Collectors and parents who run O gauge trains at home want a small steam locomotive that really works by steam: a toy tank engine with four wheels that burns ordinary spirit and pulls a few light wagons round an indoor track. Owners should be able to fill it with water and spirit on the track, without tools. It need only run forwards, needs no speed control, and may be started with a push of the hand.

It works in steam, condensate, oil and flame, and stands unused for months between runs. If the owner forgets it, the fire must go out before a full boiler is dry, and the pressure must limit itself.

This is a premium, hand-finished toy. Sound metalwork and a long life matter more than the lowest cost. The maker is a small model workshop of brass fitters and turners. At this number it can't pay for pressing or pressure-casting dies.

| Item | Target or limit |
|---|---|
| Yearly volume | 300 |
| Track (given) | 32 mm gauge, coarse; wheel backs 28 mm apart |
| Wagon buffers (given) | centres 27 mm above rail, 39 mm apart |
| Wagon coupling (given) | chain link, 3 mm clear inside |
| Length over buffers | at most 240 mm |
| Width, height above rail | at most 80 mm, 140 mm, to clear tunnels |
| Dry mass | at most 1 kg |
| Mean pull on level track at 1.5 bar | at least 1 N |
| Pull that the coupling must stand | 10 N |
| Working pressure | up to 1.5 bar |
| Pressure relief | opens by itself below 2 bar |
| Water test of the boiler | 4 bar |
| Run on one filling | at least 10 minutes |

The designer's answer:

**What the brief comes down to**

Three things govern: a mean pull of 1 N from 1.5 bar, a boiler that stands 4 bar, and a fire that dies before the water is gone. Everything must fit above 32 mm track and be made 300 times a year without dies.

**Getting 1 N from 1.5 bar**

1. *Two single-acting oscillating cylinders.* The cylinder rocks on a pivot and its own port meets a steam port, then an exhaust port. Fixed cylinders with slide valves would need eccentrics and valve rods, which earn nothing on an engine that only runs forwards.
2. *Bore 7.5 mm, stroke 19 mm, driving the front wheels directly.* The piston area is 44 mm². At 1.5 bar each piston gives 6.6 N, so the mean pull is 2 × 6.6 × 19 / (π × 39.8) = 2.0 N before friction. One cylinder would give 1.0 N and leave nothing for friction. Gearing isn't needed.
3. *Cylinders outside the wheels.* Inside, they would need cranked axles and the room that the steam pipes and burner use. Outside, the crankpins set the width at 72 mm.
4. *All four wheels driven.* The engine weighs about 8 N. With the rear wheels coupled, 1 N of pull needs a grip of 0.13; on the front pair alone it would need about 0.25, on rails that get oily.
5. *Cranks 150° apart.* Each cylinder takes steam for about 163° of a turn. At 90° apart, 107° would be without steam; at 150° it is 47°. At 180° it would be 34°, but both coupling rods would then pass dead centre together.
6. *Ports 1.3 mm, 7 mm from the pivot.* The cylinder swings 12.5° each way, so the fixed ports lie 1.51 mm above and below the centre line. At dead centre the cylinder's port is covered by 0.22 mm on each side, and it can't open to both.
7. *An 11.6 N spring holds each port shoe to its block.* At 1.8 bar the piston's 8 N acts 10 mm from the middle of the pivot's bearing and tips the shoe with 80 N mm. The spring resists with 11.6 × 10 = 116. Trapped water can still lift the shoe and escape.

**A boiler that can be trusted**

1. *A plain brass pot, 36 mm across and 95 long.* Flue tubes would heat better but add many brazed joints. The pot holds 80 ml. A plug on its side sets the water level at about 53 ml and leaves steam space.
2. *Wall 0.5 mm.* At 4 bar the hoop stress is 0.4 × 17.5 / 0.5 = 14 MPa. Three times that at an opening is still well under the 100 MPa or so of brazed brass.
3. *Flanged ends 1.5 mm thick, with a central stay.* Each end carries 0.4 × 962 = 385 N. If the stay took it all, its drilled neck (10.3 mm²) would see 37 MPa.
4. *The safety valve is also the filler plug.* The spring's 3.25 N on a 4.8 mm sealing circle (18 mm²) lifts at 1.8 bar. The owner pulls the ball when cold to see that it is free.
5. *Free to expand.* The front slides in the smokebox, with 1.5 mm of room; one screw holds the rear.

**Fire that ends before the water**

1. *Charge 10 ml.* It holds about 210 kJ. Heating and boiling off 53 ml takes about 138 kJ, so the boiler would run dry only if 66% of the heat reached the water; open flames under a pot should give much less.
2. *Tank under the cab, wicks under the barrel.* A spirit tray below the boiler would be simpler, but it would heat the whole charge, and spirit boils at 78 °C. A steel plate screens the tank.
3. *Filling through a cab door.* The tank's cap has a funnel, and a separate 1.5 mm hole lets the air out. The wick tubes end 11.5 mm above that hole, so an overfilled tank spills there and not at the flames. The mouths stand 17 mm below the barrel.

**Two aluminium castings, one chassis**

1. *Body and smokebox in cast aluminium.* Folded sheet would need many joints and much fitting. The body has more than 70 cm³ of metal; in brass it would add at least 0.4 kg and break the mass limit. The body's walls are 3.5 mm, the smokebox's 3, with 1° of draft. The beams carry the buffers at the wagons' centres.
2. *Steel frames 1 mm thick,* joggled outward at the nose to carry the port blocks. Four bolts hold them to the body.
3. *A hollow bolt joins boiler and engine.* It clamps the steam union to a drilled strut between the port blocks, on fibre washers. The chassis comes off without unsoldering.

**How each family is made**

- Body, smokebox: sand cast with cores; seats milled, holes drilled.
- Wheels: investment cast in brass, turned, and broached for the axle's square.
- Frames, back plate, coupling rods, hook: laser cut, so each is one sheet thickness.
- Barrel, feed tube, wick tubes: sawn from stock brass tube.
- Fittings, cylinders, port blocks, pistons, pins: turned or milled from bar. Port faces are lapped after brazing.
- Bought: stainless screws and nuts, fibre washers, an EPDM O-ring, glass wicks, a thumb screw.

**Order of assembly**

1. Put the boiler, pipes and union together dry; braze, and test with water.
2. Braze the burner, then the chassis; ream the axle bushes, lap the port faces and paint.
3. Fit axles, wheels, coupling rods and crankpins; check that it rolls freely.
4. Fit cylinders, pivot pins and springs while the chassis is open.
5. Dress the body; put in the boiler from below, then the smokebox and the boiler screw.
6. Bolt on the chassis; fit the hollow bolt.
7. Add hook, burner, level plug and safety valve; test under steam.

**Check against the brief**

| Target | Verdict |
|---|---|
| Wheel backs 28 mm | met, set by the axle's shoulders |
| Buffers 27 mm up, 39 apart | met, 26.9 and 39 |
| Chain link 3 mm | met, hook tip 2.5 wide |
| Length 240 mm | met, 217; the hook stays inside the buffers |
| Width 80, height 140 mm | met, 72 and 122 |
| Mass 1 kg | met, about 0.8 |
| Pull 1 N | to be tested; 2.0 before friction |
| Coupling 10 N | met; 150 MPa with the link at the very tip |
| Working pressure 1.5 bar | to be tested; the boiler stands it by calculation, but the burner has yet to reach it |
| Relief below 2 bar | met at 1.8 by calculation; each valve is set against a gauge |
| Boiler 4 bar | met by calculation; each boiler is water tested |
| Run of 10 minutes | to be tested |
| Fire out before the water | to be tested |
| Filling without tools | met; both boiler plugs are knurled, and spirit goes in by syringe or spout |
| 300 a year, no dies | met |
| Cost | not costed |

**Weak spots accepted**

- If it stops in the 47° without steam, it needs another push.
- Nothing stops an owner from adding spirit without topping up the water. A dry boiler can char the safety valve's seal, and scald whoever refills it hot. A printed card in the box therefore forbids it and gives the order: let the fire go out and the engine cool, fill the boiler with water up to the level hole, close both plugs, and only then add 10 ml of spirit. An owner who ignores the card still runs that risk.
- The pistons have no rings, so their play must stay within 0.01 to 0.04 mm.
- The frames are painted mild steel and will rust where the paint is damaged.
- The flanges are 2.1 mm deep, which suits coarse track only.

design.py (build123d, millimetres) builds the pieces and their assembly, and ends with product, the parts list, where each made piece names the folder of its shop programs. Its other words: bodies: what moves as one, the first standing still; joins: how the copies of a body hold; joints: a tree, each at 0 in the pose drawn; stops: copies that meet at the end of a range; loops: pins that close a linkage; rolls: how it runs on the floor; springs: their two ends; order: each copy with the way it comes from, and how far; show: about six seconds of the product at work; along: threaded on before the wire is fixed; yearly: how many are made in a year; spec: the ratings, loads, sizes and flows of such a product; tolerances: datums, sizes and fits that matter, by piece. Part 1 of 2:

FILE: design.py
"""Spirit-fired toy tank locomotive with two single-acting oscillating cylinders. It runs toward -x."""
from math import asin, atan2, cos, degrees, hypot, radians, sin, tan

from build123d import *


LEFT, RIGHT = SIDES = (-1, 1)  # the right side mirrors the left
PITCH = {2: 0.4, 2.5: 0.45, 3: 0.5, 5: 0.5, 6: 0.75}
SCREW, SCREW_HOLE, NUT_H, RELIEF = 3, 3.4, 2.4, 1
RUN, SOLDER, EDGE = 0.04, 0.1, 0.3  # play of a running fit and of a soldered seat; broken edge
SHEET, BEND_R, CUT_PLAY = 1, 1, 0.25  # a laser-cut seat has more play

# Wheels and axles; coarse O gauge: 28 between the backs, 31 over the flanges
WHEELBASE, WHEEL_BACK, WHEEL_W = 52, 14, 8
FLANGE_D, FLANGE_W, FLANGE_R, TREAD_D, CONING = 44, 1.5, 0.5, 39.8, 0.3
AXLES, AXLE_Z = (0, WHEELBASE), FLANGE_D / 2
SPOKES, SPOKE_W, SPOKE_H = 18, 0.8, (1.5, 3.3)
RIM_ID, HUB_D, WEIGHT_AT, NUT_POCKET_D, NUT_POCKET_H = 34, 13, 13, 10.5, 3
WEB, DISH_OD, DISH_ID, CRANK_WEB_Z = 1.2, 37, 8, 3.5
THROW, CRANK_BOSS_D, CRANK_BOSS_H = 9.5, 6.5, 1
CRANK = {LEFT: 67, RIGHT: 217}  # 150 degrees apart, so the cylinders push in turn and the rods share no dead centre
AXLE_D, SQUARE, SQUARE_PILOT, SQUARE_L = 5, 3.5, 3.6, 4
BUSH_D, BUSH_L, BUSH_FLANGE_D, BUSH_FLANGE = 7, 2.5, 9, 1.2

# Crankpins and coupling rods
JOURNAL_D, JOURNAL_L, JOURNAL_HOLE, PIN_HOLE, PIN_THREAD_L = 4, 1.3, 4.2, 3.1, 5.5
PIN_D, PIN_L, COLLAR_D, COLLAR_H, COLLAR_FLATS = 3, 13, 5, 1.5, 4.5
HEAD_D, HEAD_H, SLOT_W, SLOT_H = 5.5, 2, 1, 1
LINK_W, LINK_END_W, LINK_END_L, LINK_PAD_W, LINK_PAD_L, LINK_RAMP = 3.8, 7, 3.5, 6.5, 10, 1
PIN_Y = WHEEL_BACK + WHEEL_W + CRANK_BOSS_H
SIDE_PLAY = (JOURNAL_L - SHEET) / 2

# Cylinders; lengths along a cylinder count from its pivot
PIVOT_X, FACE_Y, CYL_Y = -44, 22, 30.5
CYL_D, CYL_L, CYL_FRONT, CYL_NOSE_R = 9.5, 39, -9.5, 1.2
BORE, CYL_HEAD, PORT_D, PORT_ARM = 7.5, 1.5, 1.3, 7
SHOE_FRONT, SHOE_L, SHOE_W, SHOE_H, SHOE_R = -10, 18, 11.5, 6, 4
SHOE_SEAT_D, SHOE_RELIEF_W, SHOE_RELIEF = 10, 6, 0.2
SHOE_WEB = CYL_Y - FACE_Y - (CYL_D + SOLDER) / 2
PISTON_L, PISTON_PLAY, CROWN_TO_PIN, OIL_GROOVES, GROOVE_H = 11, 0.02, 40, (2, 5), 0.3
PISTON_BAND = [-0.005, 0.01]  # the piston has no ring, and seals by its fit in the H7 bore
ROD_D, EYE_D, EYE_W, EYE_SINK = 3, 8.5, 6, 0.9
ROD_THREAD, ROD_THREAD_L, ROD_SHORT = 2.5, 5, 2
ROD_L = CROWN_TO_PIN - PISTON_L - ROD_SHORT
SWING = asin(THROW / -PIVOT_X)
PORT_X, PORT_RISE = -PORT_ARM * cos(SWING), PORT_ARM * sin(SWING)  # inlet above, exhaust below
PIVOT_D, PIVOT_THREAD_L, PIVOT_HEAD, PIVOT_HEAD_H = 4, 3, 5.5, 2
PIVOT_LAND, PIVOT_CLEAR = 3, 4.2  # a short bearing lets the shoe settle flat on its face
PIVOT_SPRING = dict(wire=0.7, outer=5.8, active_coils=3, free_length=7.2, fitted_length=5)  # 12 N

# Frames and port blocks; places on a block count from the pivot
FRAME_Y, FRAME_REAR, FRAME_TOP, FRAME_BOTTOM = 12.5, 93.5, 46.5, 15.5
NOSE_Y, JOGGLE_X, JOGGLE_ANGLE = 18, -34.5, 60
NOSE = [(-61, FRAME_TOP), (-67.5, 33), (-55.5, 17.5), (-26, 17.5), (-22, FRAME_BOTTOM)]
AIR_NOTCH, AIR_NOTCH_R = (21, 56), 15.5
AIR_SLOT_L, AIR_SLOT_H, AIR_SLOT_Z = 30, 13, 34.5  # behind the wheels
PAD_AT, PAD_L, PAD_H, PAD_R = (-1.75, 2.25), 19.5, 12.5, 2.5
TENON_AT, TENON_L, TENON_H, TENON_R, TENON_Y = (-3, 2), 14, 10, 1.5, 15
STRUT_W, STRUT_H, STRUT_BLOCK, STRUT_D, STRUT_SPIGOT, STRUT_SUNK, STRUT_BORE = 6, 8, 10, 4, 3, 2.2, 1.6
SPACER, SPIGOT_D = 5, 3.5
SPACERS = FRONT_SPACER, BURNER_SPACER, HOOK_SPACER = (7.5, 19.7), (83.8, 21), (89.5, 31.5)
PLATE_X, PLATE_W, PLATE_FOOT, PLATE_TOP, PLATE_TAB, PLATE_NOTCH = 44.5, 41, 18, 78.5, (20, 26), 2  # the firebox's back plate
HOOK_L, HOOK_W, HOOK_TAPER, HOOK_SWING = 28.5, 7, (25.5, 27), 13.8  # lengths from the pivot
HOOK_TIP_L, HOOK_TIP_W, HOOK_ANGLE = 4.5, 2.5, 110  # the tip takes a chain link and leans back over it

# Body
WALL, DRAFT, STOCK, CAST_R = 3.5, 1, 1.5, 2  # walls, draft and fillets suit a sand mould
HALF, DECK, DECK_T, APRON_X, KNEE_Z = 25, 51, 3.5, -68.5, 43
BEAM_X, REAR_BEAM_X, BEAM_TOP, BEAM_BOTTOM = -82, 113, 35.5, 23
TANK_X, TANK_TOP, CAB_X, CAB_REAR, ROOF, ROOF_R, EAVES_R = -27, 85.5, 44.5, 87, 121.3, 80, 5
BUNKER_X, BUNKER_TOP, BUNKER_LIP, BUNKER_FOOT, BUNKER_R = 95.5, 84, 79, 64, 15
DOOR_X, DOOR_W, DOOR_SILL = 65.5, 16, 58
WINDOW_W, WINDOW_SILL, WINDOW_TOP, WINDOW_ARCH_R, WINDOW_R = 31, 91.3, 105.5, 32, 6
SPECTACLE_Y, SPECTACLE_Z, SPECTACLE_D = 12.7, 111.5, 8.5
ARCH_D, ARCH_FOOT = 38, 80  # the boiler goes in from below
LUGS, LUG_Z, LUG_W, LUG_Y = (-24.7, 86.5), 42.5, 8, 18.5
HOOK_SLOT_W, HOOK_SLOT_H, HOOK_SLOT_Z = 19, 7, 30
RIVET_R, RIVET_H, RIVET_PITCH, RIVET_X, RIVET_LOW, RIVET_HIGH = 1, 0.5, 6, -22, 53.3, 80.8
RIVET_ROWS, RIVET_STEPS = {RIVET_HIGH: 13, RIVET_LOW: 18}, 4
BUNKER_RIVETS = [(79, RIVET_HIGH), (85, RIVET_HIGH), (91, RIVET_HIGH), (88.3, 75.3), (84.7, 69.7), (82, 64), (80.8, 58.6)]

# Smokebox
BOILER_Z, SADDLE_Z, SMOKE_X, SMOKE_L, SMOKE_D = 88, 51.5, -59.5, 22.5, 38
BAND_D, BAND_W, BAND_RAMP, SADDLE_W, NECK_W, NECK_Z = 42, 6, 2, 41, 26, 75.5
LID_D, LID_H, LID_RIVETS, LID_RIVET_R = 30.5, 2, 16, 17
CHIMNEY_X, CHIMNEY_TOP, CHIMNEY_FOOT_D, CHIMNEY_D, CHIMNEY_BLEND = -46.5, 118.7, 11.8, 13, 1.2
LIP_D, LIP_H, FLUE_D = 14, 1.4, 9
SMOKE_WALL, SMOKE_SOCKET, SADDLE_FLOOR, SADDLE_SCREWS, SPOT_D = 3, 6, 5, [(-46, -7), (-46, 7)], 8

# Fittings on the body
BUFFER_Y, BUFFER_Z, BUFFER_D, BUFFER_L, BUFFER_HEAD = 19.5, 29, 9.4, 11, 1.1
BUFFER_BASE, BUFFER_STOCK_D, BUFFER_STOCK_L, BUFFER_NECK_D = 2, 6.8, 7, 5.4
STUD_L, STUD_IN, BUFFER_TAP_L, BUFFER_DRILL_L = 9, 5, 6, 7.5
LAMP_Y, LAMP_Z, LAMP_D, LAMP_L, LAMP_WALL, BULB_D, BULB_H = 17.7, 47, 11.4, 5, 0.7, 4.4, 1.6
LAMP_FLOOR, LAMP_HOLE, LAMP_PIN_D, LAMP_PIN_L, LAMP_PRESS = 1, 2.3, 2, 2.4, 0.03
KNOBS, KNOB_Z, KNOB_OUT, BALL_D, KNOB_NECK_D, KNOB_BASE_D, KNOB_BASE = (-17, 50), 75.6, 6.7, 7, 4, 8, 2.2
KNOB_THREAD, KNOB_HOLE, KNOB_THREAD_L = 2.5, 2.7, 6.5
RAIL_D, RAIL_OVER = 2.5, 3.2
RAIL_L = KNOBS[1] - KNOBS[0] + 2 * RAIL_OVER

# Boiler and pipes
WORKING_BAR, PROOF_BAR = 1.5, 4
BOILER_FLOAT = 1.5  # room to slide and expand in the smokebox
BOILER_D, BOILER_X = 36, SMOKE_X + SMOKE_L - SMOKE_SOCKET + BOILER_FLOAT
BOILER_L, BOILER_WALL, END_T, END_H, END_R = 95, 0.5, 1.5, 5, 1.5
BOILER_ID = BOILER_D - 2 * BOILER_WALL
STAY_D, STAY_END_D, STAY_L, STAY_TAP_L, SLEEVE_D, SLEEVE_WALL = 5, 4.4, 98.5, 7, 4.5, 0.6
DOME_X, DOME_D, DOME_TOP, DOME_R = -14, 17, 115.3, 2.5
DOME_H, DOME_HOLE, DOME_WALL, DOME_CROWN = 13, 16.2, 1.3, 1.8
PIPE_D, PIPE_WALL, PIPE_R, PIPE_Y, PIPE_Z = 2.5, 0.5, 7, 19.7, 110
PIPE_KNEE_Z, PIPE_LOW_Y, PIPE_SUNK = 84, 1.7, 4

# Steam union and level plug; both are M5 x 0.5, on DIN 7603 A washers
UNION_THREAD, WASHER_D, UNION_D, UNION_L, UNION_TAP_L, UNION_DRILL_L = 5, 7.5, 8, 12.5, 6.5, 8.5
BANJO_L, BANJO_HEAD, BANJO_HEAD_H, BANJO_LAND, BANJO_WAIST, BANJO_BORE, BANJO_HOLE = 13, 7, 2.5, 1.5, 5, 2, 5.5
LEVEL_X, LEVEL_ANGLE = 7, 20  # on the right side; the boiler overflows here at 53 ml, two thirds full
LEVEL_D, LEVEL_H, LEVEL_HOLE, LEVEL_THREAD_L = 8, 1.7, 7, 5.5

# Safety valve, which is also the filler plug
VALVE_X, FILLER_D, FILLER_TOP, FIBRE_D, FIBRE_T = 35, 8.6, 109.3, 10, 1  # the washer is DIN 7603 A
FILLER_THREAD, FILLER_THREAD_L, FILLER_HOLE, FILLER_SPIGOT = 6, 7.7, 8, 3.2  # M6 x 0.75
KNURL_D, KNURL_H, VALVE_STEP_D, VALVE_STEP_H, SEAT_D, SEAT_H = 10.4, 3.7, 8, 4.5, 6.4, 5.7
FLUTES, FLUTE_D, FLUTE_CIRCLE = 32, 1, 11
VALVE_HEAD_D, VALVE_HEAD_H, VALVE_NECK_D, VALVE_TOP = 5.2, 2, 2.6, 8.1
VALVE_BALL_D, VALVE_BALL_H, VALVE_BALL_R = 6, 4.9, 2.4
VALVE_BORE, VALVE_TAIL, VALVE_PORT_D, VALVE_PORT_Z, VALVE_LIFT = 2.5, 10, 1, -8.7, 1
STEM_D, STEM_L, STEM_THREAD_L = 2, 25, 5  # the thread ends before the nut can lock the valve shut
SEAL_ID, SEAL_CORD, SEAL_GROOVE_D, SEAL_GROOVE_W, SEAL_LIP_D, SEAL_LIP_H = 3, 1, 3.1, 1.1, 3.8, 0.3
SEAT_MOUTH, SEAT_THROAT, SEAT_DEPTH = 5.7, 4.2, 2.2  # a 90 degree cone, which backs the ring against the steam
SEAL_H, SEAL_SQUEEZE = 0.15, 0.09  # the spring presses a 50 Shore A ring so far into head and cone
VALVE_NUT_D, VALVE_NUT_H, VALVE_SLEEVE_D = 4.8, 2.5, 3.4
VALVE_SPRING = dict(wire=0.4, outer=4.5, active_coils=5, free_length=10, fitted_length=5)  # lifts at 1.8 bar, set by its nut against a gauge
FILLER_H, VALVE_Z = FILLER_TOP - BOILER_Z - BOILER_D / 2, FILLER_TOP + FIBRE_T
VALVE_NUT_Z = VALVE_Z - VALVE_TAIL - VALVE_SPRING["fitted_length"]

# Burner; it takes 10 ml through a cab door, and drops out after one thumb screw
FUEL_X, FUEL_D, FUEL_H, FUEL_WALL, FUEL_NECK_H, FUEL_CONE, FUEL_INNER_CONE = 66.5, 22, 23, 0.8, 6.5, 3, 2.5
SUMP_Z, SUMP_H, CAP_H, FUNNEL_D, VENT_D = 8, 13, 4.5, 9, 2.5
AIR_HOLE_D, AIR_HOLE_X = 1.5, 6.3  # in the tank's roof
FEED_D, FEED_WALL, FEED_L, PLUG_L, PLUG_MOUTH = 8, 0.5, 48, 3, 6.5
FEED_X, FEED_Z = FRONT_SPACER[0] + FEED_D / 2, FRONT_SPACER[1] - (SPACER + FEED_D) / 2
WICKS, WICK_TUBE_D, WICK_TUBE_L, WICK_MOUTH = (18, 32), 6.5, 39, 53
WICK_D, WICK_L, WICK_TOP, WICK_TAIL_D, WICK_TAIL_L = WICK_TUBE_D - 2 * FEED_WALL, 46, 56, 1.5, 8
BRACKET_D, BRACKET_TAB_W, BRACKET_HOLE = 22.4, 14, 3.8
THUMB_D, THUMB_H, THUMB_COLLAR_D, THUMB_COLLAR_H, THUMB_L = 12, 2.5, 6, 5, 6  # DIN 464
BURNER_DROP = 45
FUEL_ID, FUEL_Z = FUEL_D - 2 * FUEL_WALL, BURNER_SPACER[1] - SPACER / 2

CUT, UP, FAR = Mode.SUBTRACT, (Align.CENTER, Align.CENTER, Align.MIN), 150


def lean(y):
    """How far draft carries a face of the body, at y, beyond its edge on the side."""
    return (HALF - abs(y)) * tan(radians(DRAFT))


LAMP_X, CAB_BACK = APRON_X - lean(LAMP_Y), CAB_REAR + lean(0)
SLEEVE_L = CAB_BACK - WALL - BOILER_X - STAY_L
PIVOT_SEAT = TENON_Y - PIVOT_SPRING["fitted_length"]
PIVOT_L = FACE_Y + SHOE_RELIEF - PIVOT_SEAT
STRUT_X, STRUT_Z = PIVOT_X + PORT_X, AXLE_Z + PORT_RISE
BANJO_PORT = FIBRE_T + STRUT_W / 2
UNION_X, BANJO_X = STRUT_X + BANJO_PORT, STRUT_X - BANJO_PORT


# Features that many pieces share

def rod(d, z0, z1, mode=Mode.ADD):
    with Locations((0, 0, z0)):
        Cylinder(d / 2, z1 - z0, align=UP, mode=mode)


def cone(d0, d1, z0, z1, mode=Mode.ADD):
    with Locations((0, 0, z0)):
        Cone(d0 / 2, d1 / 2, z1 - z0, align=UP, mode=mode)


def root(thread):
    return thread - 1.4 * PITCH[thread]


def stud(thread, length, relief=RELIEF):
    """A chamfered threaded end below z = 0, relieved at the shoulder."""
    tip = -length + (thread - root(thread)) / 2
    cone(root(thread), thread, -length, tip)
    rod(thread, tip, -relief)
    rod(root(thread), tip, 0)


def hex_bar(flats, z0, z1, mode=Mode.ADD):
    with BuildSketch(Plane.XY.offset(z0), mode=Mode.PRIVATE) as s:
        RegularPolygon(flats / 2, 6, major_radius=False)
    extrude(s.sketch, z1 - z0, mode=mode)


def drill(d, depth, at, along):
    with BuildPart(mode=Mode.PRIVATE) as bit:
        rod(d, 0, depth)
        cone(d, 0, depth, depth + 0.3 * d)
    add(Plane(at, z_dir=along) * bit.part, mode=CUT)


def span(u0, u1, v0, v1, mode=Mode.ADD):
    with Locations((u0, v0)):
        Rectangle(u1 - u0, v1 - v0, align=Align.MIN, mode=mode)


def rims(part, d, *heights):
    circles = part.edges().filter_by(GeomType.CIRCLE)
    return [e for e in circles for z in heights if abs(2 * e.radius - d) < 1e-3 and (e.arc_center - (0, 0, z)).length < 1e-3]


def rounded(*corners):
    """A face through corners (u, v) or (u, v, radius)."""
    with BuildSketch(mode=Mode.PRIVATE) as s:
        Polygon(*[c[:2] for c in corners], align=None)
        for c in corners:
            if len(c) == 3:
                fillet(s.vertices().sort_by_distance(c[:2])[0], c[2])
    return s.face()


def drafted(face, half):
    """A side view of the body, drawn to both sides of the parting with draft."""
    with BuildPart(mode=Mode.PRIVATE) as p:
        with BuildSketch(Plane.XZ):
            add(face)
            offset(amount=lean(0), kind=Kind.INTERSECTION)
        extrude(amount=half, taper=DRAFT)
        mirror(about=Plane.XZ)
    return p.part


def tube(d, wall, length):
    with BuildPart() as p:
        rod(d, 0, length)
        rod(d - 2 * wall, 0, length, CUT)
    return p.part


def boiler_bush(d, high, hole, thread):
    with BuildPart() as p:
        rod(d, -high, 0)
        rod(hole - SOLDER, -high - FILLER_SPIGOT, -high)
        rod(thread, -FAR, 0, CUT)
    return p.part


def knurled_plug(thread, length):
    with BuildPart() as p:
        rod(KNURL_D, 0, CAP_H)  # its rim is knurled
        chamfer(rims(p, KNURL_D, 0, CAP_H), EDGE)
        stud(thread, length)
    return p.part


# Castings

def roofed(inset):
    """The end view of the body, from beam to beam."""
    with BuildPart(mode=Mode.PRIVATE) as p:
        with BuildSketch(Plane.YZ) as s:
            with Locations((0, ROOF - ROOF_R)):
                Circle(ROOF_R - inset)
            span(inset - HALF, HALF - inset, 0, ROOF, Mode.INTERSECT)
            fillet([v for v in s.vertices() if v.Y > 0 and abs(v.X) > 1], EAVES_R - inset)
        extrude(amount=FAR, both=True)
    return p.part


def body_blank():
    """The outside of the casting, with stock on the beams, the lugs and the smokebox pad."""
    floor, beam, slope = DECK - DECK_T, BEAM_X - STOCK, (KNEE_Z - BEAM_TOP) / (APRON_X - BEAM_X)
    apron = [(APRON_X + DECK_T, floor, CAST_R), (APRON_X + DECK_T, KNEE_Z - 1.7, CAST_R), (BEAM_X + WALL, BEAM_TOP - 2, CAST_R),
             (BEAM_X + WALL, BEAM_BOTTOM, 1), (beam, BEAM_BOTTOM), (beam, BEAM_TOP - STOCK * slope), (APRON_X, KNEE_Z, CAST_R), (APRON_X, DECK, 1)]
    rear_apron = [(BEAM_X + REAR_BEAM_X - x, *rest) for x, *rest in apron[::-1]]
    top = [(TANK_X, DECK, 1), (TANK_X, TANK_TOP, 0.5), (CAB_X, TANK_TOP, CAST_R), (CAB_X, ROOF), (CAB_REAR, ROOF), (CAB_REAR, BUNKER_TOP, 1),
           (BUNKER_X, BUNKER_TOP, 1.5), (BUNKER_X, BUNKER_LIP, 8), (CAB_REAR, BUNKER_FOOT, BUNKER_R), (CAB_REAR, DECK, 1)]
    with BuildPart() as p:
        add(drafted(rounded(*(apron + top + rear_apron)[::-1]), HALF))
        add(roofed(0), mode=Mode.INTERSECT)
        for x in LUGS:
            x0, x1, low = x - LUG_W / 2, x + LUG_W / 2, LUG_Z - LUG_W / 2
            add(drafted(rounded((x0, low, 1), (x1, low, 1), (x1, floor, CAST_R), (x1 + WALL, floor), (x1 + WALL, floor + 1),
                                (x0 - WALL, floor + 1), (x0 - WALL, floor), (x0, floor, CAST_R)), LUG_Y + STOCK))
        x0, x1, high = SMOKE_X + 1, SMOKE_X + SMOKE_L - 1, SADDLE_Z + STOCK  # a low pad under the saddle
        add(drafted(rounded((x0, DECK - 1), (x1, DECK - 1), (x1, high), (x0, high)), SADDLE_W / 2 - 0.5))
    return p.part


def body_room():
    """What the core forms: firebox, cab, bunker, doorways and the openings for the boiler."""
    front, rear, inner = TANK_X + WALL, CAB_REAR - WALL, HALF - WALL
    hatch0, hatch1 = LUGS[0] + LUG_W / 2 + 1, LUGS[1] - LUG_W / 2 - 1.6
    with BuildPart() as p:
        add(drafted(rounded(
            (hatch0, BEAM_TOP), (hatch1, BEAM_TOP), (hatch1, DECK), (rear, DECK, CAST_R), (rear, BUNKER_FOOT + 1, BUNKER_R + WALL),
            (BUNKER_X - WALL, BUNKER_TOP - WALL, CAST_R), (rear, BUNKER_TOP - WALL, CAST_R), (rear, ROOF), (CAB_X + WALL, ROOF),
            (CAB_X + WALL, ARCH_FOOT), (CAB_X - WALL, ARCH_FOOT), (CAB_X - WALL, ROOF), (front, ROOF), (front, DECK, CAST_R), (hatch0, DECK)), inner))
        add(roofed(WALL), mode=Mode.INTERSECT)
        corners = [e for e in p.edges() if DECK - 1 < e.center().Z < WINDOW_TOP and abs(e.center().Y) > inner - EDGE]
        fillet(corners + [e for e in p.edges() if e.center().Z > WINDOW_TOP and abs((e % 0).X) < 0.5], CAST_R)
        with BuildSketch(Plane.XY.offset(ARCH_FOOT - 1)):
            Polygon((0, -inner), *[(CAB_X - lean(y), y) for y in (-inner, 0, inner)], (0, inner), align=None)
        extrude(amount=ARCH_D / 2)
        with BuildSketch(Plane.YZ.offset(TANK_X - 1)):
            with Locations((0, BOILER_Z)):
                Circle(ARCH_D / 2)
        extrude(amount=DOOR_X - TANK_X)
        with Locations((CAB_X, 0, DOOR_SILL)):
            Box(4 * WALL, ARCH_D, BOILER_Z - DOOR_SILL, align=UP)
        with BuildSketch(Plane.XZ) as door:
            with Locations((DOOR_X, WINDOW_TOP - WINDOW_ARCH_R)):
                Circle(WINDOW_ARCH_R)
            span(DOOR_X - WINDOW_W / 2, DOOR_X + WINDOW_W / 2, WINDOW_SILL, ROOF, Mode.INTERSECT)
            fillet(door.vertices(), WINDOW_R)
            span(DOOR_X - DOOR_W / 2, DOOR_X + DOOR_W / 2, DOOR_SILL, WINDOW_SILL)
            fillet(door.vertices().group_by(Axis.Y)[0], CAST_R)
        extrude(amount=HALF, both=True)
    return p.part

def hook_slot():
    with BuildPart() as p:
        with BuildSketch(Plane.YZ.offset(REAR_BEAM_X - WALL - 1)):
            with Locations((0, HOOK_SLOT_Z)):
                RectangleRounded(HOOK_SLOT_W, HOOK_SLOT_H, 0.5)
        extrude(amount=3 * WALL)
    return p.part

def body_rivets():
    spots = [(RIVET_X + k * RIVET_PITCH, z) for z, count in RIVET_ROWS.items() for k in range(count)]
    spots += [(RIVET_X, RIVET_LOW + k * (RIVET_HIGH - RIVET_LOW) / RIVET_STEPS) for k in range(1, RIVET_STEPS)] + BUNKER_RIVETS
    with BuildPart() as p:
        with Locations([(x, s * (HALF + RIVET_H - RIVET_R), z) for x, z in spots for s in SIDES]):
            Sphere(RIVET_R)
    return p.part


def make_body():
    with BuildPart() as p:
        add(body_blank())
        add([body_room(), hook_slot()], mode=CUT)
        split(bisect_by=Plane.YZ.offset(BEAM_X))
        split(bisect_by=Plane.YZ.offset(REAR_BEAM_X), keep=Keep.BOTTOM)
        with BuildSketch(*[Plane.YZ.offset(x) for x in LUGS]):  # seats for the frames and the nuts
            for y0, y1 in ((-HALF, -LUG_Y), (-FRAME_Y, FRAME_Y), (LUG_Y, HALF)):
                span(y0, y1, BEAM_TOP, FRAME_TOP)
        extrude(amount=LUG_W / 2 + 1, both=True, mode=CUT)
        for s in SIDES:
            for x in LUGS:
                drill(SCREW_HOLE, LUG_W, (x, s * LUG_Y, LUG_Z), (0, -s, 0))
            for x in KNOBS:
                drill(KNOB_HOLE, WALL + 1, (x, s * HALF, KNOB_Z), (0, -s, 0))
            for x, way in ((BEAM_X, 1), (REAR_BEAM_X, -1)):
                drill(SCREW, WALL + 1, (x, s * BUFFER_Y, BUFFER_Z), (way, 0, 0))
            drill(SPECTACLE_D, WALL + 2, (CAB_X - 1, s * SPECTACLE_Y, SPECTACLE_Z), (1, 0, 0))
            drill(LAMP_PIN_D, LAMP_PIN_L + 1, (LAMP_X - EDGE, s * LAMP_Y, LAMP_Z), (1, 0, 0))
        drill(SCREW_HOLE, WALL + 1, (CAB_BACK, 0, BOILER_Z), (-1, 0, 0))  # for the boiler screw
        with Locations((SMOKE_X + SMOKE_L / 2, 0, SADDLE_Z)):
            Box(SMOKE_L, SADDLE_W, 2 * STOCK, align=UP, mode=CUT)
        with Locations(SADDLE_SCREWS):
            rod(SCREW_HOLE, KNEE_Z, SADDLE_Z, CUT)
            rod(SPOT_D, KNEE_Z, DECK - DECK_T, CUT)
        add(body_rivets())
    return p.part


def smokebox_outline(grow):
    """The rear view, with stock under the saddle; y points up."""
    foot, neck = SADDLE_Z - BOILER_Z, NECK_Z - BOILER_Z
    wide = SADDLE_W / 2 + STOCK * (SADDLE_W - NECK_W) / 2 / (neck - foot)
    with BuildSketch() as s:
        Circle(SMOKE_D / 2)
        Polygon((-wide, foot - STOCK), (wide, foot - STOCK), (NECK_W / 2, neck), (-NECK_W / 2, neck), align=None)
        fillet([v for v in s.vertices() if foot < v.Y < -1], CAST_R)
        offset(amount=SMOKE_L * tan(radians(DRAFT)) + grow, kind=Kind.INTERSECTION)
    return s.face()


def smokebox_blank():
    """The outside of the casting; z runs from the rear face to the door."""
    top, sunk = CHIMNEY_TOP - BOILER_Z, SMOKE_D / 2 - 2
    with BuildPart() as chimney:
        with BuildSketch(Plane.XZ):
            add(rounded((0, sunk), (CHIMNEY_FOOT_D / 2, sunk), (CHIMNEY_D / 2, top - LIP_H - 1, 1), (LIP_D / 2, top - LIP_H, 1), (LIP_D / 2, top, 1), (0, top)))
        revolve()
    with BuildPart() as p:
        extrude(smokebox_outline(0), SMOKE_L, taper=DRAFT)
        fillet(p.edges().group_by(Axis.Z)[-1], 2 * EDGE)
        add(Pos(0, 0, SMOKE_X + SMOKE_L - CHIMNEY_X) * Rot(-90, 0, 0) * chimney.part)
        fillet(p.edges(Select.NEW), CHIMNEY_BLEND)
        with BuildSketch(Plane.XZ):  # band and domed door
            band, ramp = BAND_D / 2, BAND_W + BAND_RAMP
            add(rounded((0, 0), (band, 0), (band - BAND_W * tan(radians(DRAFT)), BAND_W, 1), (SMOKE_D / 2 - 0.5, ramp), (0, ramp)))
            with BuildLine():
                Polyline((0, SMOKE_L + LID_H), (0, SMOKE_L), (LID_D / 2, SMOKE_L))
                TangentArc((0, SMOKE_L + LID_H), (LID_D / 2, SMOKE_L), tangent=(1, 0))
            make_face()
        revolve()
        with Locations((0, 0, SMOKE_L + RIVET_H - RIVET_R)), PolarLocations(LID_RIVET_R, LID_RIVETS):
            Sphere(RIVET_R, rotation=(90, 0, 0))
    return p.part


def smokebox_room():
    with BuildPart() as p:
        with BuildSketch() as s:
            add(smokebox_outline(-SMOKE_WALL))
            span(-HALF, HALF, -FAR, SADDLE_Z + SADDLE_FLOOR - BOILER_Z, CUT)
            fillet(s.vertices().group_by(Axis.Y)[0], WALL)
        extrude(amount=SMOKE_L - SMOKE_WALL, taper=DRAFT)
        fillet(p.edges().group_by(Axis.Z)[-1], CAST_R)
    return p.part


def make_smokebox():
    foot, rear = SADDLE_Z - BOILER_Z, SMOKE_X + SMOKE_L
    with BuildPart() as p:
        add(smokebox_blank())
        add(smokebox_room(), mode=CUT)
        split(bisect_by=Plane.ZX.offset(foot))
        rod(BOILER_D + 0.2, 0, SMOKE_SOCKET, CUT)
        drill(FLUE_D, CHIMNEY_TOP - BOILER_Z - FLUE_D, (0, CHIMNEY_TOP - BOILER_Z, rear - CHIMNEY_X), (0, -1, 0))
        for x, y in SADDLE_SCREWS:
            drill(SCREW, SADDLE_FLOOR + 1, (y, foot, rear - x), (0, 1, 0))
    return p.part


def wheel_disc():
    tread = TREAD_D / 2
    with BuildPart() as p:
        with BuildSketch(Plane.XZ):
            add(rounded((0, 0), (AXLE_Z, 0, FLANGE_R), (AXLE_Z, FLANGE_W - EDGE, FLANGE_R), (tread, FLANGE_W, 0.5), (tread - CONING, WHEEL_W, EDGE), (0, WHEEL_W)))
        revolve()
    return p.part


def spoked(disc):
    """What is cast into a wheel: troughs between the spokes, balance weight, crank boss and the dish in the back."""
    with BuildPart() as trough:
        for r, deep in zip((HUB_D / 2 - 0.5, RIM_ID / 2 + 0.5), SPOKE_H):
            with BuildSketch(Plane.YZ.offset(r)):
                Ellipse(deep, r * tan(radians(180 / SPOKES)) - SPOKE_W / 2, rotation=90)
        loft()
    with BuildPart() as hollows:
        with Locations((0, 0, WHEEL_W)), PolarLocations(0, SPOKES, 180 / SPOKES):
            add(trough.part)
        rod(RIM_ID, 0, WHEEL_W, Mode.INTERSECT)
        rod(HUB_D, 0, WHEEL_W, CUT)
        split(bisect_by=Plane.YZ.offset(-WEIGHT_AT))
        with BuildSketch(Plane.XZ):
            seat, inner, outer = (WHEEL_W - WEB - deep for deep in (NUT_POCKET_H, *SPOKE_H))
            add(rounded((DISH_ID / 2, -STOCK), (DISH_OD / 2, -STOCK), (DISH_OD / 2, outer, 1), (HUB_D / 2 + EDGE, inner, 0.5), (HUB_D / 2, seat, 0.5), (DISH_ID / 2, seat, 1)))
        revolve()
        with BuildSketch(Plane.XY.offset(CRANK_WEB_Z)):
            SlotCenterPoint((THROW / 2, 0), (THROW, 0), CRANK_BOSS_D + 0.5)
        extrude(amount=WHEEL_W, mode=CUT)
    with BuildPart() as p:
        add(disc)
        add(hollows.part, mode=CUT)
        with Locations((THROW, 0)):
            rod(CRANK_BOSS_D, WHEEL_W, WHEEL_W + CRANK_BOSS_H)
    return p.part


def make_wheel():
    with BuildPart() as p:
        add(spoked(wheel_disc()))
        rod(NUT_POCKET_D, WHEEL_W - NUT_POCKET_H, WHEEL_W, CUT)
        rod(SQUARE_PILOT, 0, WHEEL_W, CUT)
        Box(SQUARE, SQUARE, FAR, mode=CUT)
        with Locations((THROW, 0)):
            Hole(SCREW / 2)
    return p.part


# Chassis

def frame_outline(longer=0):
    """The side view; the flat blank is longer by what the joggle takes up."""
    corners = NOSE + [(FRAME_REAR, FRAME_BOTTOM), (FRAME_REAR, FRAME_TOP)]
    with BuildSketch() as s:
        add(rounded(*[(x - longer * (x < JOGGLE_X), z, 1) for x, z in corners]))
        for places, d in (([AIR_NOTCH], 2 * AIR_NOTCH_R), ([(x, AXLE_Z) for x in AXLES], BUSH_D + CUT_PLAY),
                          (SPACERS, SPIGOT_D + CUT_PLAY), ([(x, LUG_Z) for x in LUGS], SCREW_HOLE)):
            with Locations(*places):
                Circle(d / 2, mode=CUT)
        with Locations([(x, AIR_SLOT_Z) for x in AXLES]):
            SlotOverall(AIR_SLOT_L, AIR_SLOT_H, mode=CUT)
        for z0, z1 in ((PLATE_TAB[0] - CUT_PLAY, PLATE_TAB[1] + CUT_PLAY), (FRAME_TOP - PLATE_NOTCH, DECK)):
            span(PLATE_X - CUT_PLAY / 2, PLATE_X + SHEET + CUT_PLAY / 2, z0, z1, CUT)
        with Locations((PIVOT_X + TENON_AT[0] - longer, AXLE_Z + TENON_AT[1])):
            RectangleRounded(TENON_L + CUT_PLAY, TENON_H + CUT_PLAY, TENON_R, mode=CUT)
    return s.face()


def make_frame(side):
    """The nose is joggled outward to carry the port block."""
    run, angle = (NOSE_Y - FRAME_Y) / tan(radians(JOGGLE_ANGLE)), radians(JOGGLE_ANGLE)
    inside = JOGGLE_X - SHEET * tan(angle / 2)
    with BuildPart() as p:
        extrude(rounded((-FAR, NOSE_Y - SHEET), (inside, NOSE_Y - SHEET, BEND_R), (inside + run, FRAME_Y - SHEET, BEND_R + SHEET), (FAR, FRAME_Y - SHEET),
                        (FAR, FRAME_Y), (JOGGLE_X + run, FRAME_Y, BEND_R), (JOGGLE_X, NOSE_Y, BEND_R + SHEET), (-FAR, NOSE_Y)), DECK)
        extrude(Plane.XZ * frame_outline(), HALF, both=True, mode=Mode.INTERSECT)
        if side == LEFT:
            mirror(about=Plane.XZ, mode=Mode.REPLACE)
    return p.part


def make_port_block(side):
    """The origin is the pivot, on the middle plane of the engine."""
    with BuildPart() as p:
        with BuildSketch(Plane.XZ.offset(NOSE_Y)) as pad:
            with Locations(PAD_AT):
                Rectangle(PAD_L, PAD_H)
            fillet(pad.vertices().group_by(Axis.Y)[0], PAD_R)
        extrude(amount=FACE_Y - NOSE_Y)
        with BuildSketch(Plane.XZ.offset(TENON_Y)):
            with Locations(TENON_AT):
                RectangleRounded(TENON_L, TENON_H, TENON_R)
        extrude(amount=NOSE_Y - TENON_Y)
        drill(PIVOT_D, FACE_Y, (0, -FACE_Y, 0), (0, 1, 0))
        drill(PIVOT_CLEAR, FACE_Y - PIVOT_LAND - TENON_Y, (0, -TENON_Y, 0), (0, -1, 0))
        drill(STRUT_SPIGOT + SOLDER, STRUT_SUNK + EDGE, (PORT_X, -TENON_Y, PORT_RISE), (0, -1, 0))
        for z in (PORT_RISE, -PORT_RISE):  # the inlet leads into the strut; the exhaust blows inward, between the rails
            drill(PORT_D, FACE_Y, (PORT_X, -FACE_Y, z), (0, 1, 0))
        if side == RIGHT:
            mirror(about=Plane.XZ, mode=Mode.REPLACE)
    return p.part


def make_strut():
    """It ties the port blocks together, and leads the steam from the union to both inlets."""
    end = TENON_Y + STRUT_SUNK
    with BuildPart() as p:
        Box(STRUT_W, STRUT_H, STRUT_BLOCK)
        rod(STRUT_D, -TENON_Y, TENON_Y)
        rod(STRUT_SPIGOT, -end, end)
        rod(STRUT_BORE, -end, end, CUT)
        drill(BANJO_HOLE, STRUT_W, (STRUT_W / 2, 0, 0), (-1, 0, 0))
    return p.part


def make_back_plate():
    """It screens the spirit tank from the flames and cradles the boiler; its tabs lie in the frames."""
    with BuildPart() as p:
        with BuildSketch() as s:
            for half, z0, z1 in ((FRAME_Y - SHEET, PLATE_FOOT, PLATE_TOP), (FRAME_Y, *PLATE_TAB),
                                 (FRAME_Y, FRAME_TOP - PLATE_NOTCH, PLATE_TOP), (PLATE_W / 2, DECK - DECK_T, PLATE_TOP)):
                span(-half, half, z0, z1)
            with Locations((0, BOILER_Z)):
                Circle(BOILER_D / 2, mode=CUT)
            fillet(s.vertices().group_by(Axis.Y)[-1], CAST_R)
        extrude(amount=SHEET)
    return p.part


def make_spacer():
    with BuildPart() as p:
        Box(SPACER, SPACER, 2 * (FRAME_Y - SHEET))
        rod(SPIGOT_D, -FRAME_Y, FRAME_Y)
        drill(SCREW, SPACER, (SPACER / 2, 0, 0), (-1, 0, 0))
    return p.part


def make_axle_bush():
    with BuildPart() as p:
        rod(BUSH_FLANGE_D, 0, BUSH_FLANGE)
        rod(BUSH_D, -BUSH_L, 0)
        rod(AXLE_D, -BUSH_L, BUSH_FLANGE, CUT)
    return p.part


def hook_outline(length):
    half = [(0, HOOK_W / 2), (HOOK_TAPER[0], HOOK_W / 2), (HOOK_TAPER[1], HOOK_TIP_W / 2), (length, HOOK_TIP_W / 2)]
    with BuildSketch() as s:
        Circle(HOOK_W / 2)
        Polygon(*[(x, -y) for x, y in half], *half[::-1], align=None)
        Circle(JOURNAL_HOLE / 2, mode=CUT)
    return s.face()


def make_coupling_hook():
    with BuildPart() as p:
        with BuildSketch(Plane.XZ):
            with BuildLine():
                shank = Line((-HOOK_W, SHEET / 2), (HOOK_L, SHEET / 2))
                bend = JernArc(shank @ 1, shank % 1, BEND_R + SHEET / 2, HOOK_ANGLE)
                PolarLine(bend @ 1, HOOK_TIP_L, HOOK_ANGLE)
            trace(line_width=SHEET)
        extrude(amount=HOOK_W, both=True)
        extrude(hook_outline(FAR), FAR, both=True, mode=Mode.INTERSECT)
    return p.part


# Running gear

def axle_blank():
    with BuildPart() as p:
        rod(AXLE_D - RUN, -WHEEL_BACK - SQUARE_L, 0)
        with Locations((0, 0, -WHEEL_BACK - SQUARE_L)):
            stud(SCREW, WHEEL_W - SQUARE_L - EDGE, 0)
        mirror(about=Plane.XY)
    return p.part


def make_axle():
    """The squares key the wheels and set the angle between the cranks."""
    with BuildPart() as p:
        add(axle_blank())
        for s in SIDES:
            with BuildSketch(Plane.XY.offset(-s * WHEEL_BACK)):
                Circle(AXLE_D)
                Rectangle(SQUARE - RUN, SQUARE - RUN, CRANK[s] - CRANK[LEFT], mode=CUT)
            extrude(amount=-s * SQUARE_L, mode=CUT)
    return p.part


def make_crankpin():
    with BuildPart() as p:
        rod(COLLAR_D, JOURNAL_L, JOURNAL_L + COLLAR_H)
        Box(COLLAR_FLATS, FAR, FAR, mode=Mode.INTERSECT)
        rod(JOURNAL_D - RUN, 0, JOURNAL_L)
        rod(PIN_D - RUN, 0, PIN_L)
        chamfer(rims(p, PIN_D - RUN, PIN_L), 2 * EDGE)
        stud(SCREW, PIN_THREAD_L)
    return p.part


def shoulder_screw_blank():
    with BuildPart() as p:
        rod(JOURNAL_D - RUN, 0, JOURNAL_L)
        rod(HEAD_D, JOURNAL_L, JOURNAL_L + HEAD_H)
        chamfer(rims(p, HEAD_D, JOURNAL_L + HEAD_H), EDGE)
        stud(SCREW, PIN_THREAD_L)
    return p.part


def make_shoulder_screw():
    with BuildPart() as p:
        add(shoulder_screw_blank())
        with Locations((0, 0, JOURNAL_L + HEAD_H)):
            Box(FAR, SLOT_W, 2 * SLOT_H, mode=CUT)
    return p.part


def make_coupling_rod():
    end, pad = WHEELBASE / 2, LINK_PAD_L / 2
    quarter = [(end, LINK_END_W / 2), (end - LINK_END_L, LINK_END_W / 2), (end - LINK_END_L - 2 * LINK_RAMP, LINK_W / 2), (pad + LINK_RAMP, LINK_W / 2), (pad, LINK_PAD_W / 2)]
    half = quarter + [(-x, y) for x, y in quarter[::-1]]
    with BuildPart() as p:
        with BuildSketch():
            Polygon(*half, *[(-x, -y) for x, y in half], align=None)
            with GridLocations(WHEELBASE, 0, 2, 1):
                Circle(LINK_END_W / 2)
                Circle(JOURNAL_HOLE / 2, mode=CUT)
        extrude(amount=SHEET)
    return p.part


def make_cylinder():
    """The origin is on the pivot; the port looks along +x."""
    with BuildPart() as p:
        rod(CYL_D, CYL_FRONT, CYL_FRONT + CYL_L)
        fillet(rims(p, CYL_D, CYL_FRONT), CYL_NOSE_R)
        rod(BORE, CYL_FRONT + CYL_HEAD, FAR, CUT)
        drill(PORT_D, CYL_D / 2, (CYL_D / 2, 0, -PORT_ARM), (-1, 0, 0))
    return p.part


def make_shoe():
    """The port face is z = 0, the origin on the pivot."""
    with BuildPart() as p:
        with BuildSketch(Plane.YZ.offset(SHOE_FRONT)):
            add(rounded((-SHOE_W / 2, 0), (SHOE_W / 2, 0), (SHOE_W / 2, SHOE_H, SHOE_R), (-SHOE_W / 2, SHOE_H, SHOE_R)))
            with Locations((0, SHOE_WEB + SHOE_SEAT_D / 2)):
                Circle(SHOE_SEAT_D / 2, mode=CUT)
        extrude(amount=SHOE_L)
        Box(SHOE_RELIEF_W, FAR, 2 * SHOE_RELIEF, mode=CUT)
        rod(SCREW, 0, SHOE_H, CUT)
        drill(PORT_D, SHOE_H, (-PORT_ARM, 0, 0), (0, 0, 1))
    return p.part


def make_pivot_pin():
    """It is screwed into the lapped shoe; its shoulder sets it square and fixes the spring's load."""
    with BuildPart() as p:
        rod(PIVOT_D - RUN, 0, PIVOT_L)
        hex_bar(PIVOT_HEAD, PIVOT_L, PIVOT_L + PIVOT_HEAD_H)
        stud(SCREW, PIVOT_THREAD_L)
    return p.part


def make_coil(spring):
    return tube(spring["outer"], spring["wire"], spring["fitted_length"])  # the room that the coils take


def make_piston():
    d = BORE - PISTON_PLAY
    with BuildPart() as p:
        rod(d, 0, PISTON_L)
        chamfer(rims(p, d, 0, PISTON_L), EDGE)
        for z in OIL_GROOVES:
            rod(BORE, z, z + RELIEF, CUT)
            rod(d - 2 * GROOVE_H, z, z + RELIEF)
        drill(ROD_THREAD - PITCH[ROD_THREAD], ROD_THREAD_L + 2.5, (0, 0, PISTON_L), (0, 0, -1))
        rod(ROD_THREAD, PISTON_L - ROD_THREAD_L - 1, PISTON_L, CUT)
    return p.part


def make_piston_rod():
    with BuildPart() as p:
        rod(ROD_D, 0, ROD_L)
        stud(ROD_THREAD, ROD_THREAD_L)
    return p.part


def make_rod_eye():
    with BuildPart() as p:
        Cylinder(EYE_D / 2, EYE_W)
        Hole(PIN_HOLE / 2)
        chamfer(rims(p, PIN_HOLE, EYE_W / 2), EYE_SINK)
        chamfer(rims(p, EYE_D, -EYE_W / 2, EYE_W / 2), EDGE)
        drill(ROD_D + SOLDER, EYE_D / 2 - ROD_SHORT, (-EYE_D / 2, 0, 0), (1, 0, 0))
    return p.part

# Boiler

def make_barrel():
    """The top looks along +x."""
    with BuildPart() as p:
        add(tube(BOILER_D, BOILER_WALL, BOILER_L))
        for x, d, angle in ((DOME_X, DOME_HOLE, 0), (VALVE_X, FILLER_HOLE, 0), (LEVEL_X, LEVEL_HOLE, LEVEL_ANGLE - 90)):
            drill(d, BOILER_D, (0, 0, x - BOILER_X), Vector(1, 0).rotate(Axis.Z, angle))
    return p.part


def make_boiler_end():
    d = BOILER_ID - SOLDER
    with BuildPart() as p:
        rod(d, 0, END_H)
        rod(d - 2 * END_T, END_T, END_H, CUT)
        fillet(rims(p, d - 2 * END_T, END_T), END_R)
        fillet(rims(p, d, 0), END_R + END_T)
        rod(STAY_END_D + SOLDER, 0, END_T, CUT)
    return p.part


def make_stay():
    """It ties the ends together, spaces them by its shoulders for brazing, and takes the mounting screw."""
    with BuildPart() as p:
        rod(STAY_END_D, 0, STAY_L)
        rod(STAY_D, END_H, BOILER_L - END_H)
        drill(SCREW - PITCH[SCREW], STAY_TAP_L + 2, (0, 0, STAY_L), (0, 0, -1))
        rod(SCREW, STAY_L - STAY_TAP_L, STAY_L, CUT)
    return p.part


def make_boiler_sleeve():
    return tube(SLEEVE_D, SLEEVE_WALL, SLEEVE_L)


def make_dome():
    with BuildPart() as p:
        rod(DOME_D, BOILER_Z + BOILER_D / 2 - DOME_TOP, 0)  # its shoulder stands on the barrel; the braze fills the step
        fillet(rims(p, DOME_D, 0), DOME_R)
        rod(DOME_HOLE - SOLDER, -DOME_H, -DOME_R)
        rod(DOME_D - 2 * DOME_WALL, -DOME_H, -DOME_CROWN, CUT)
        drill(PIPE_D + SOLDER, DOME_D, (DOME_D / 2, 0, PIPE_Z - DOME_TOP), (-1, 0, 0))
    return p.part


def pipe_corners(side):
    """From the dome, down inside the side tank and forward between the frames to the union."""
    corners = [(DOME_X, DOME_D / 2 - 2 * DOME_WALL, PIPE_Z), (DOME_X, PIPE_Y, PIPE_Z), (DOME_X, PIPE_Y, PIPE_KNEE_Z),
               (DOME_X, PIPE_LOW_Y, STRUT_Z), (UNION_X + UNION_L - PIPE_SUNK, PIPE_LOW_Y, STRUT_Z)]
    return [Vector(x, side * y, z) for x, y, z in corners]


def make_steam_pipe(side):
    corners = pipe_corners(side)
    with BuildPart() as p:
        with BuildLine():
            FilletPolyline(*corners, radius=PIPE_R)
        with BuildSketch(Plane(corners[0], z_dir=(0, side, 0))):
            Circle(PIPE_D / 2)
            Circle(PIPE_D / 2 - PIPE_WALL, mode=CUT)
        sweep()
    return p.part


def make_steam_union():
    """Both pipes are brazed into its rear end; the banjo bolt draws it against the strut."""
    with BuildPart() as p:
        rod(UNION_D, 0, UNION_L)
        drill(UNION_THREAD - PITCH[UNION_THREAD], UNION_DRILL_L, (0, 0, 0), (0, 0, 1))
        rod(UNION_THREAD, 0, UNION_TAP_L, CUT)
        for s in SIDES:
            drill(PIPE_D + SOLDER, PIPE_SUNK, (s * PIPE_LOW_Y, 0, UNION_L), (0, 0, -1))
    return p.part


def make_banjo_bolt():
    """Steam enters at its tip and leaves at its waist."""
    with BuildPart() as p:
        hex_bar(BANJO_HEAD, 0, BANJO_HEAD_H)
        rod(UNION_THREAD, -BANJO_LAND, 0)
        with Locations((0, 0, -BANJO_LAND)):
            stud(UNION_THREAD, BANJO_L - BANJO_LAND, BANJO_WAIST)
        drill(BANJO_BORE, BANJO_L - BANJO_PORT + 1, (0, 0, -BANJO_L), (0, 0, 1))
        drill(STRUT_BORE, UNION_THREAD, (UNION_THREAD / 2, 0, -BANJO_PORT), (-1, 0, 0))
    return p.part


def make_filler_bush():
    return boiler_bush(FILLER_D, FILLER_H, FILLER_HOLE, FILLER_THREAD)


def make_level_bush():
    return boiler_bush(LEVEL_D, LEVEL_H, LEVEL_HOLE, UNION_THREAD)


def make_level_plug():
    return knurled_plug(UNION_THREAD, LEVEL_THREAD_L)


def valve_body_blank():
    with BuildPart() as p:
        rod(KNURL_D, 0, KNURL_H)
        chamfer(rims(p, KNURL_D, 0, KNURL_H), EDGE)
        rod(VALVE_STEP_D, KNURL_H, VALVE_STEP_H)
        cone(VALVE_STEP_D, SEAT_D, VALVE_STEP_H, SEAT_H)
        stud(FILLER_THREAD, FILLER_THREAD_L)
        rod(root(FILLER_THREAD), -VALVE_TAIL, 0)
        rod(VALVE_BORE, -VALVE_TAIL, SEAT_H, CUT)
        drill(SEAT_THROAT, SEAT_DEPTH, (0, 0, SEAT_H), (0, 0, -1))
        chamfer(rims(p, SEAT_THROAT, SEAT_H), (SEAT_MOUTH - SEAT_THROAT) / 2)
    return p.part


def make_valve_body():
    with BuildPart() as p:
        add(valve_body_blank())
        with PolarLocations(FLUTE_CIRCLE / 2, FLUTES):
            rod(FLUTE_D, 0, KNURL_H, CUT)
        drill(VALVE_PORT_D, FILLER_THREAD, (FILLER_THREAD / 2, 0, VALVE_PORT_Z), (-1, 0, 0))
    return p.part


def make_valve_stem():
    """The ring is stretched over the lip, into the groove under the head."""
    lip = -SEAL_GROOVE_W - SEAL_LIP_H
    with BuildPart() as p:
        rod(VALVE_BALL_D, VALVE_TOP - VALVE_BALL_H, VALVE_TOP)
        fillet(p.edges().filter_by(GeomType.CIRCLE), VALVE_BALL_R)
        rod(VALVE_NECK_D, 0, VALVE_TOP - 1)
        rod(VALVE_HEAD_D, 0, VALVE_HEAD_H)
        chamfer(rims(p, VALVE_HEAD_D, VALVE_HEAD_H), 2 * EDGE)
        rod(SEAL_GROOVE_D, lip, 0)
        rod(SEAL_LIP_D, lip, -SEAL_GROOVE_W)
        cone(STEM_D, SEAL_LIP_D, lip - (SEAL_LIP_D - STEM_D) / 2, lip)
        stud(STEM_D, STEM_L, 0)
    return p.part


def make_valve_nut():
    """Its sleeve guides the spring and limits the lift."""
    with BuildPart() as p:
        rod(VALVE_NUT_D, -VALVE_NUT_H, 0)
        rod(VALVE_SLEEVE_D, 0, VALVE_SPRING["fitted_length"] - VALVE_LIFT)
        rod(STEM_D, -VALVE_NUT_H, 0.5, CUT)
        rod(STEM_D + EDGE, 0.5, FAR, CUT)
    return p.part


# Fittings

def make_buffer():
    with BuildPart() as p:
        rod(BUFFER_D, 0, BUFFER_BASE)
        rod(BUFFER_STOCK_D, 0, BUFFER_STOCK_L)
        rod(BUFFER_NECK_D, 0, BUFFER_L)
        rod(BUFFER_D, BUFFER_L - BUFFER_HEAD, BUFFER_L)
        fillet(rims(p, BUFFER_D, BUFFER_BASE, BUFFER_L) + rims(p, BUFFER_STOCK_D, BUFFER_STOCK_L), 2 * EDGE)
        drill(SCREW - PITCH[SCREW], BUFFER_DRILL_L, (0, 0, 0), (0, 0, 1))
        rod(SCREW, 0, BUFFER_TAP_L, CUT)
    return p.part


def make_lamp():
    with BuildPart() as p:
        with BuildSketch(Plane.XZ):
            with Locations((0, LAMP_L)):
                Circle(LAMP_D / 2)
                Circle(LAMP_D / 2 - LAMP_WALL, mode=CUT)
            span(0, LAMP_D / 4 + EDGE, LAMP_WALL - EDGE, LAMP_FLOOR)
            span(LAMP_HOLE / 2, LAMP_D, 0, LAMP_L, Mode.INTERSECT)
        revolve()
    return p.part


def make_lamp_pin():
    """Its head is the dummy bulb."""
    with BuildPart() as p:
        rod(BULB_D, 0, BULB_H)
        fillet(rims(p, BULB_D, BULB_H), BULB_H - 0.1)
        rod(LAMP_PIN_D + LAMP_PRESS, -LAMP_FLOOR - LAMP_PIN_L, 0)  # its knurl bites into the casting
        chamfer(p.edges().sort_by(Axis.Z)[0], EDGE)
    return p.part


def make_handrail_knob():
    with BuildPart() as p:
        rod(KNOB_BASE_D, 0, KNOB_BASE)
        chamfer(rims(p, KNOB_BASE_D, KNOB_BASE), EDGE)
        rod(KNOB_NECK_D, 0, KNOB_OUT)
        with Locations((0, 0, KNOB_OUT)):
            Sphere(BALL_D / 2, rotation=(0, 0, -90))
        split(bisect_by=Plane.XY.offset(KNOB_OUT + BALL_D / 2 - 0.2), keep=Keep.BOTTOM)  # parting off leaves a small flat on the ball
        stud(KNOB_THREAD, KNOB_THREAD_L, 0)
        drill(RAIL_D + SOLDER, BALL_D + 2, (BALL_D / 2 + 1, 0, KNOB_OUT), (-1, 0, 0))
    return p.part


def make_handrail():
    with BuildPart() as p:
        rod(RAIL_D, 0, RAIL_L)
    return p.part


# Burner

def make_spirit_tank():
    """Its coned top leads it in between the frames; the hole in its roof lets the air out as the spirit runs in."""
    with BuildPart() as p:
        rod(FUEL_D, 0, FUEL_H)
        rod(FUEL_ID, 0, FUEL_H - FUEL_WALL, CUT)
        chamfer(rims(p, FUEL_ID, FUEL_H - FUEL_WALL), FUEL_INNER_CONE)
        chamfer(rims(p, FUEL_D, FUEL_H), FUEL_CONE)
        rod(FILLER_D, FUEL_H, FUEL_H + FUEL_NECK_H)
        rod(FILLER_THREAD, 0, FAR, CUT)
        drill(AIR_HOLE_D, FUEL_WALL, (AIR_HOLE_X, 0, FUEL_H), (0, 0, -1))
    return p.part


def make_sump():
    d = FUEL_ID - SOLDER
    with BuildPart() as p:
        rod(d, 0, SUMP_H)
        rod(d - 2 * FUEL_WALL, FUEL_WALL, SUMP_H, CUT)
        drill(FEED_D + SOLDER, d / 2, (-d / 2, 0, FEED_Z - SUMP_Z), (1, 0, 0))
    return p.part


def make_tank_cap():
    """It stays on for filling: its funnel leads a spout or syringe into the vent, which lies below the mouths of the wick tubes."""
    with BuildPart() as p:
        add(knurled_plug(FILLER_THREAD, FILLER_THREAD_L))
        with Locations((0, 0, CAP_H)):
            CounterSinkHole(VENT_D / 2, FUNNEL_D / 2, counter_sink_angle=90)
    return p.part


def make_burner_bracket():
    reach = BURNER_SPACER[0] - FUEL_X
    with BuildPart() as p:
        with BuildSketch():
            Circle(BRACKET_D / 2)
            RectangleRounded(reach + BRACKET_HOLE, BRACKET_TAB_W, 3, align=(Align.MIN, Align.CENTER))
            Circle((FUEL_ID - SOLDER + CUT_PLAY) / 2, mode=CUT)
            with Locations((reach, 0)):
                Circle(BRACKET_HOLE / 2, mode=CUT)
        extrude(amount=SHEET)
    return p.part


def make_feed_tube():
    with BuildPart() as p:
        add(tube(FEED_D, FEED_WALL, FEED_L))
        for x in WICKS:
            drill(WICK_TUBE_D + SOLDER, FEED_D / 2, (FEED_D / 2, 0, x - FEED_X), (-1, 0, 0))
    return p.part


def make_feed_plug():
    """Its square head slips over the peg in the front spacer, which locates the burner."""
    with BuildPart() as p:
        with Locations((0, 0, -FEED_D / 2)):
            Box(FEED_D, FEED_D, FEED_D)
        with Locations(Plane((FEED_D / 2, 0, -FEED_D / 2), z_dir=(1, 0, 0))):
            CounterSinkHole(SCREW_HOLE / 2, PLUG_MOUTH / 2, counter_sink_angle=90)
        rod(FEED_D - 2 * FEED_WALL - SOLDER, 0, PLUG_L)
    return p.part


def make_wick_tube():
    return tube(WICK_TUBE_D, FEED_WALL, WICK_TUBE_L)
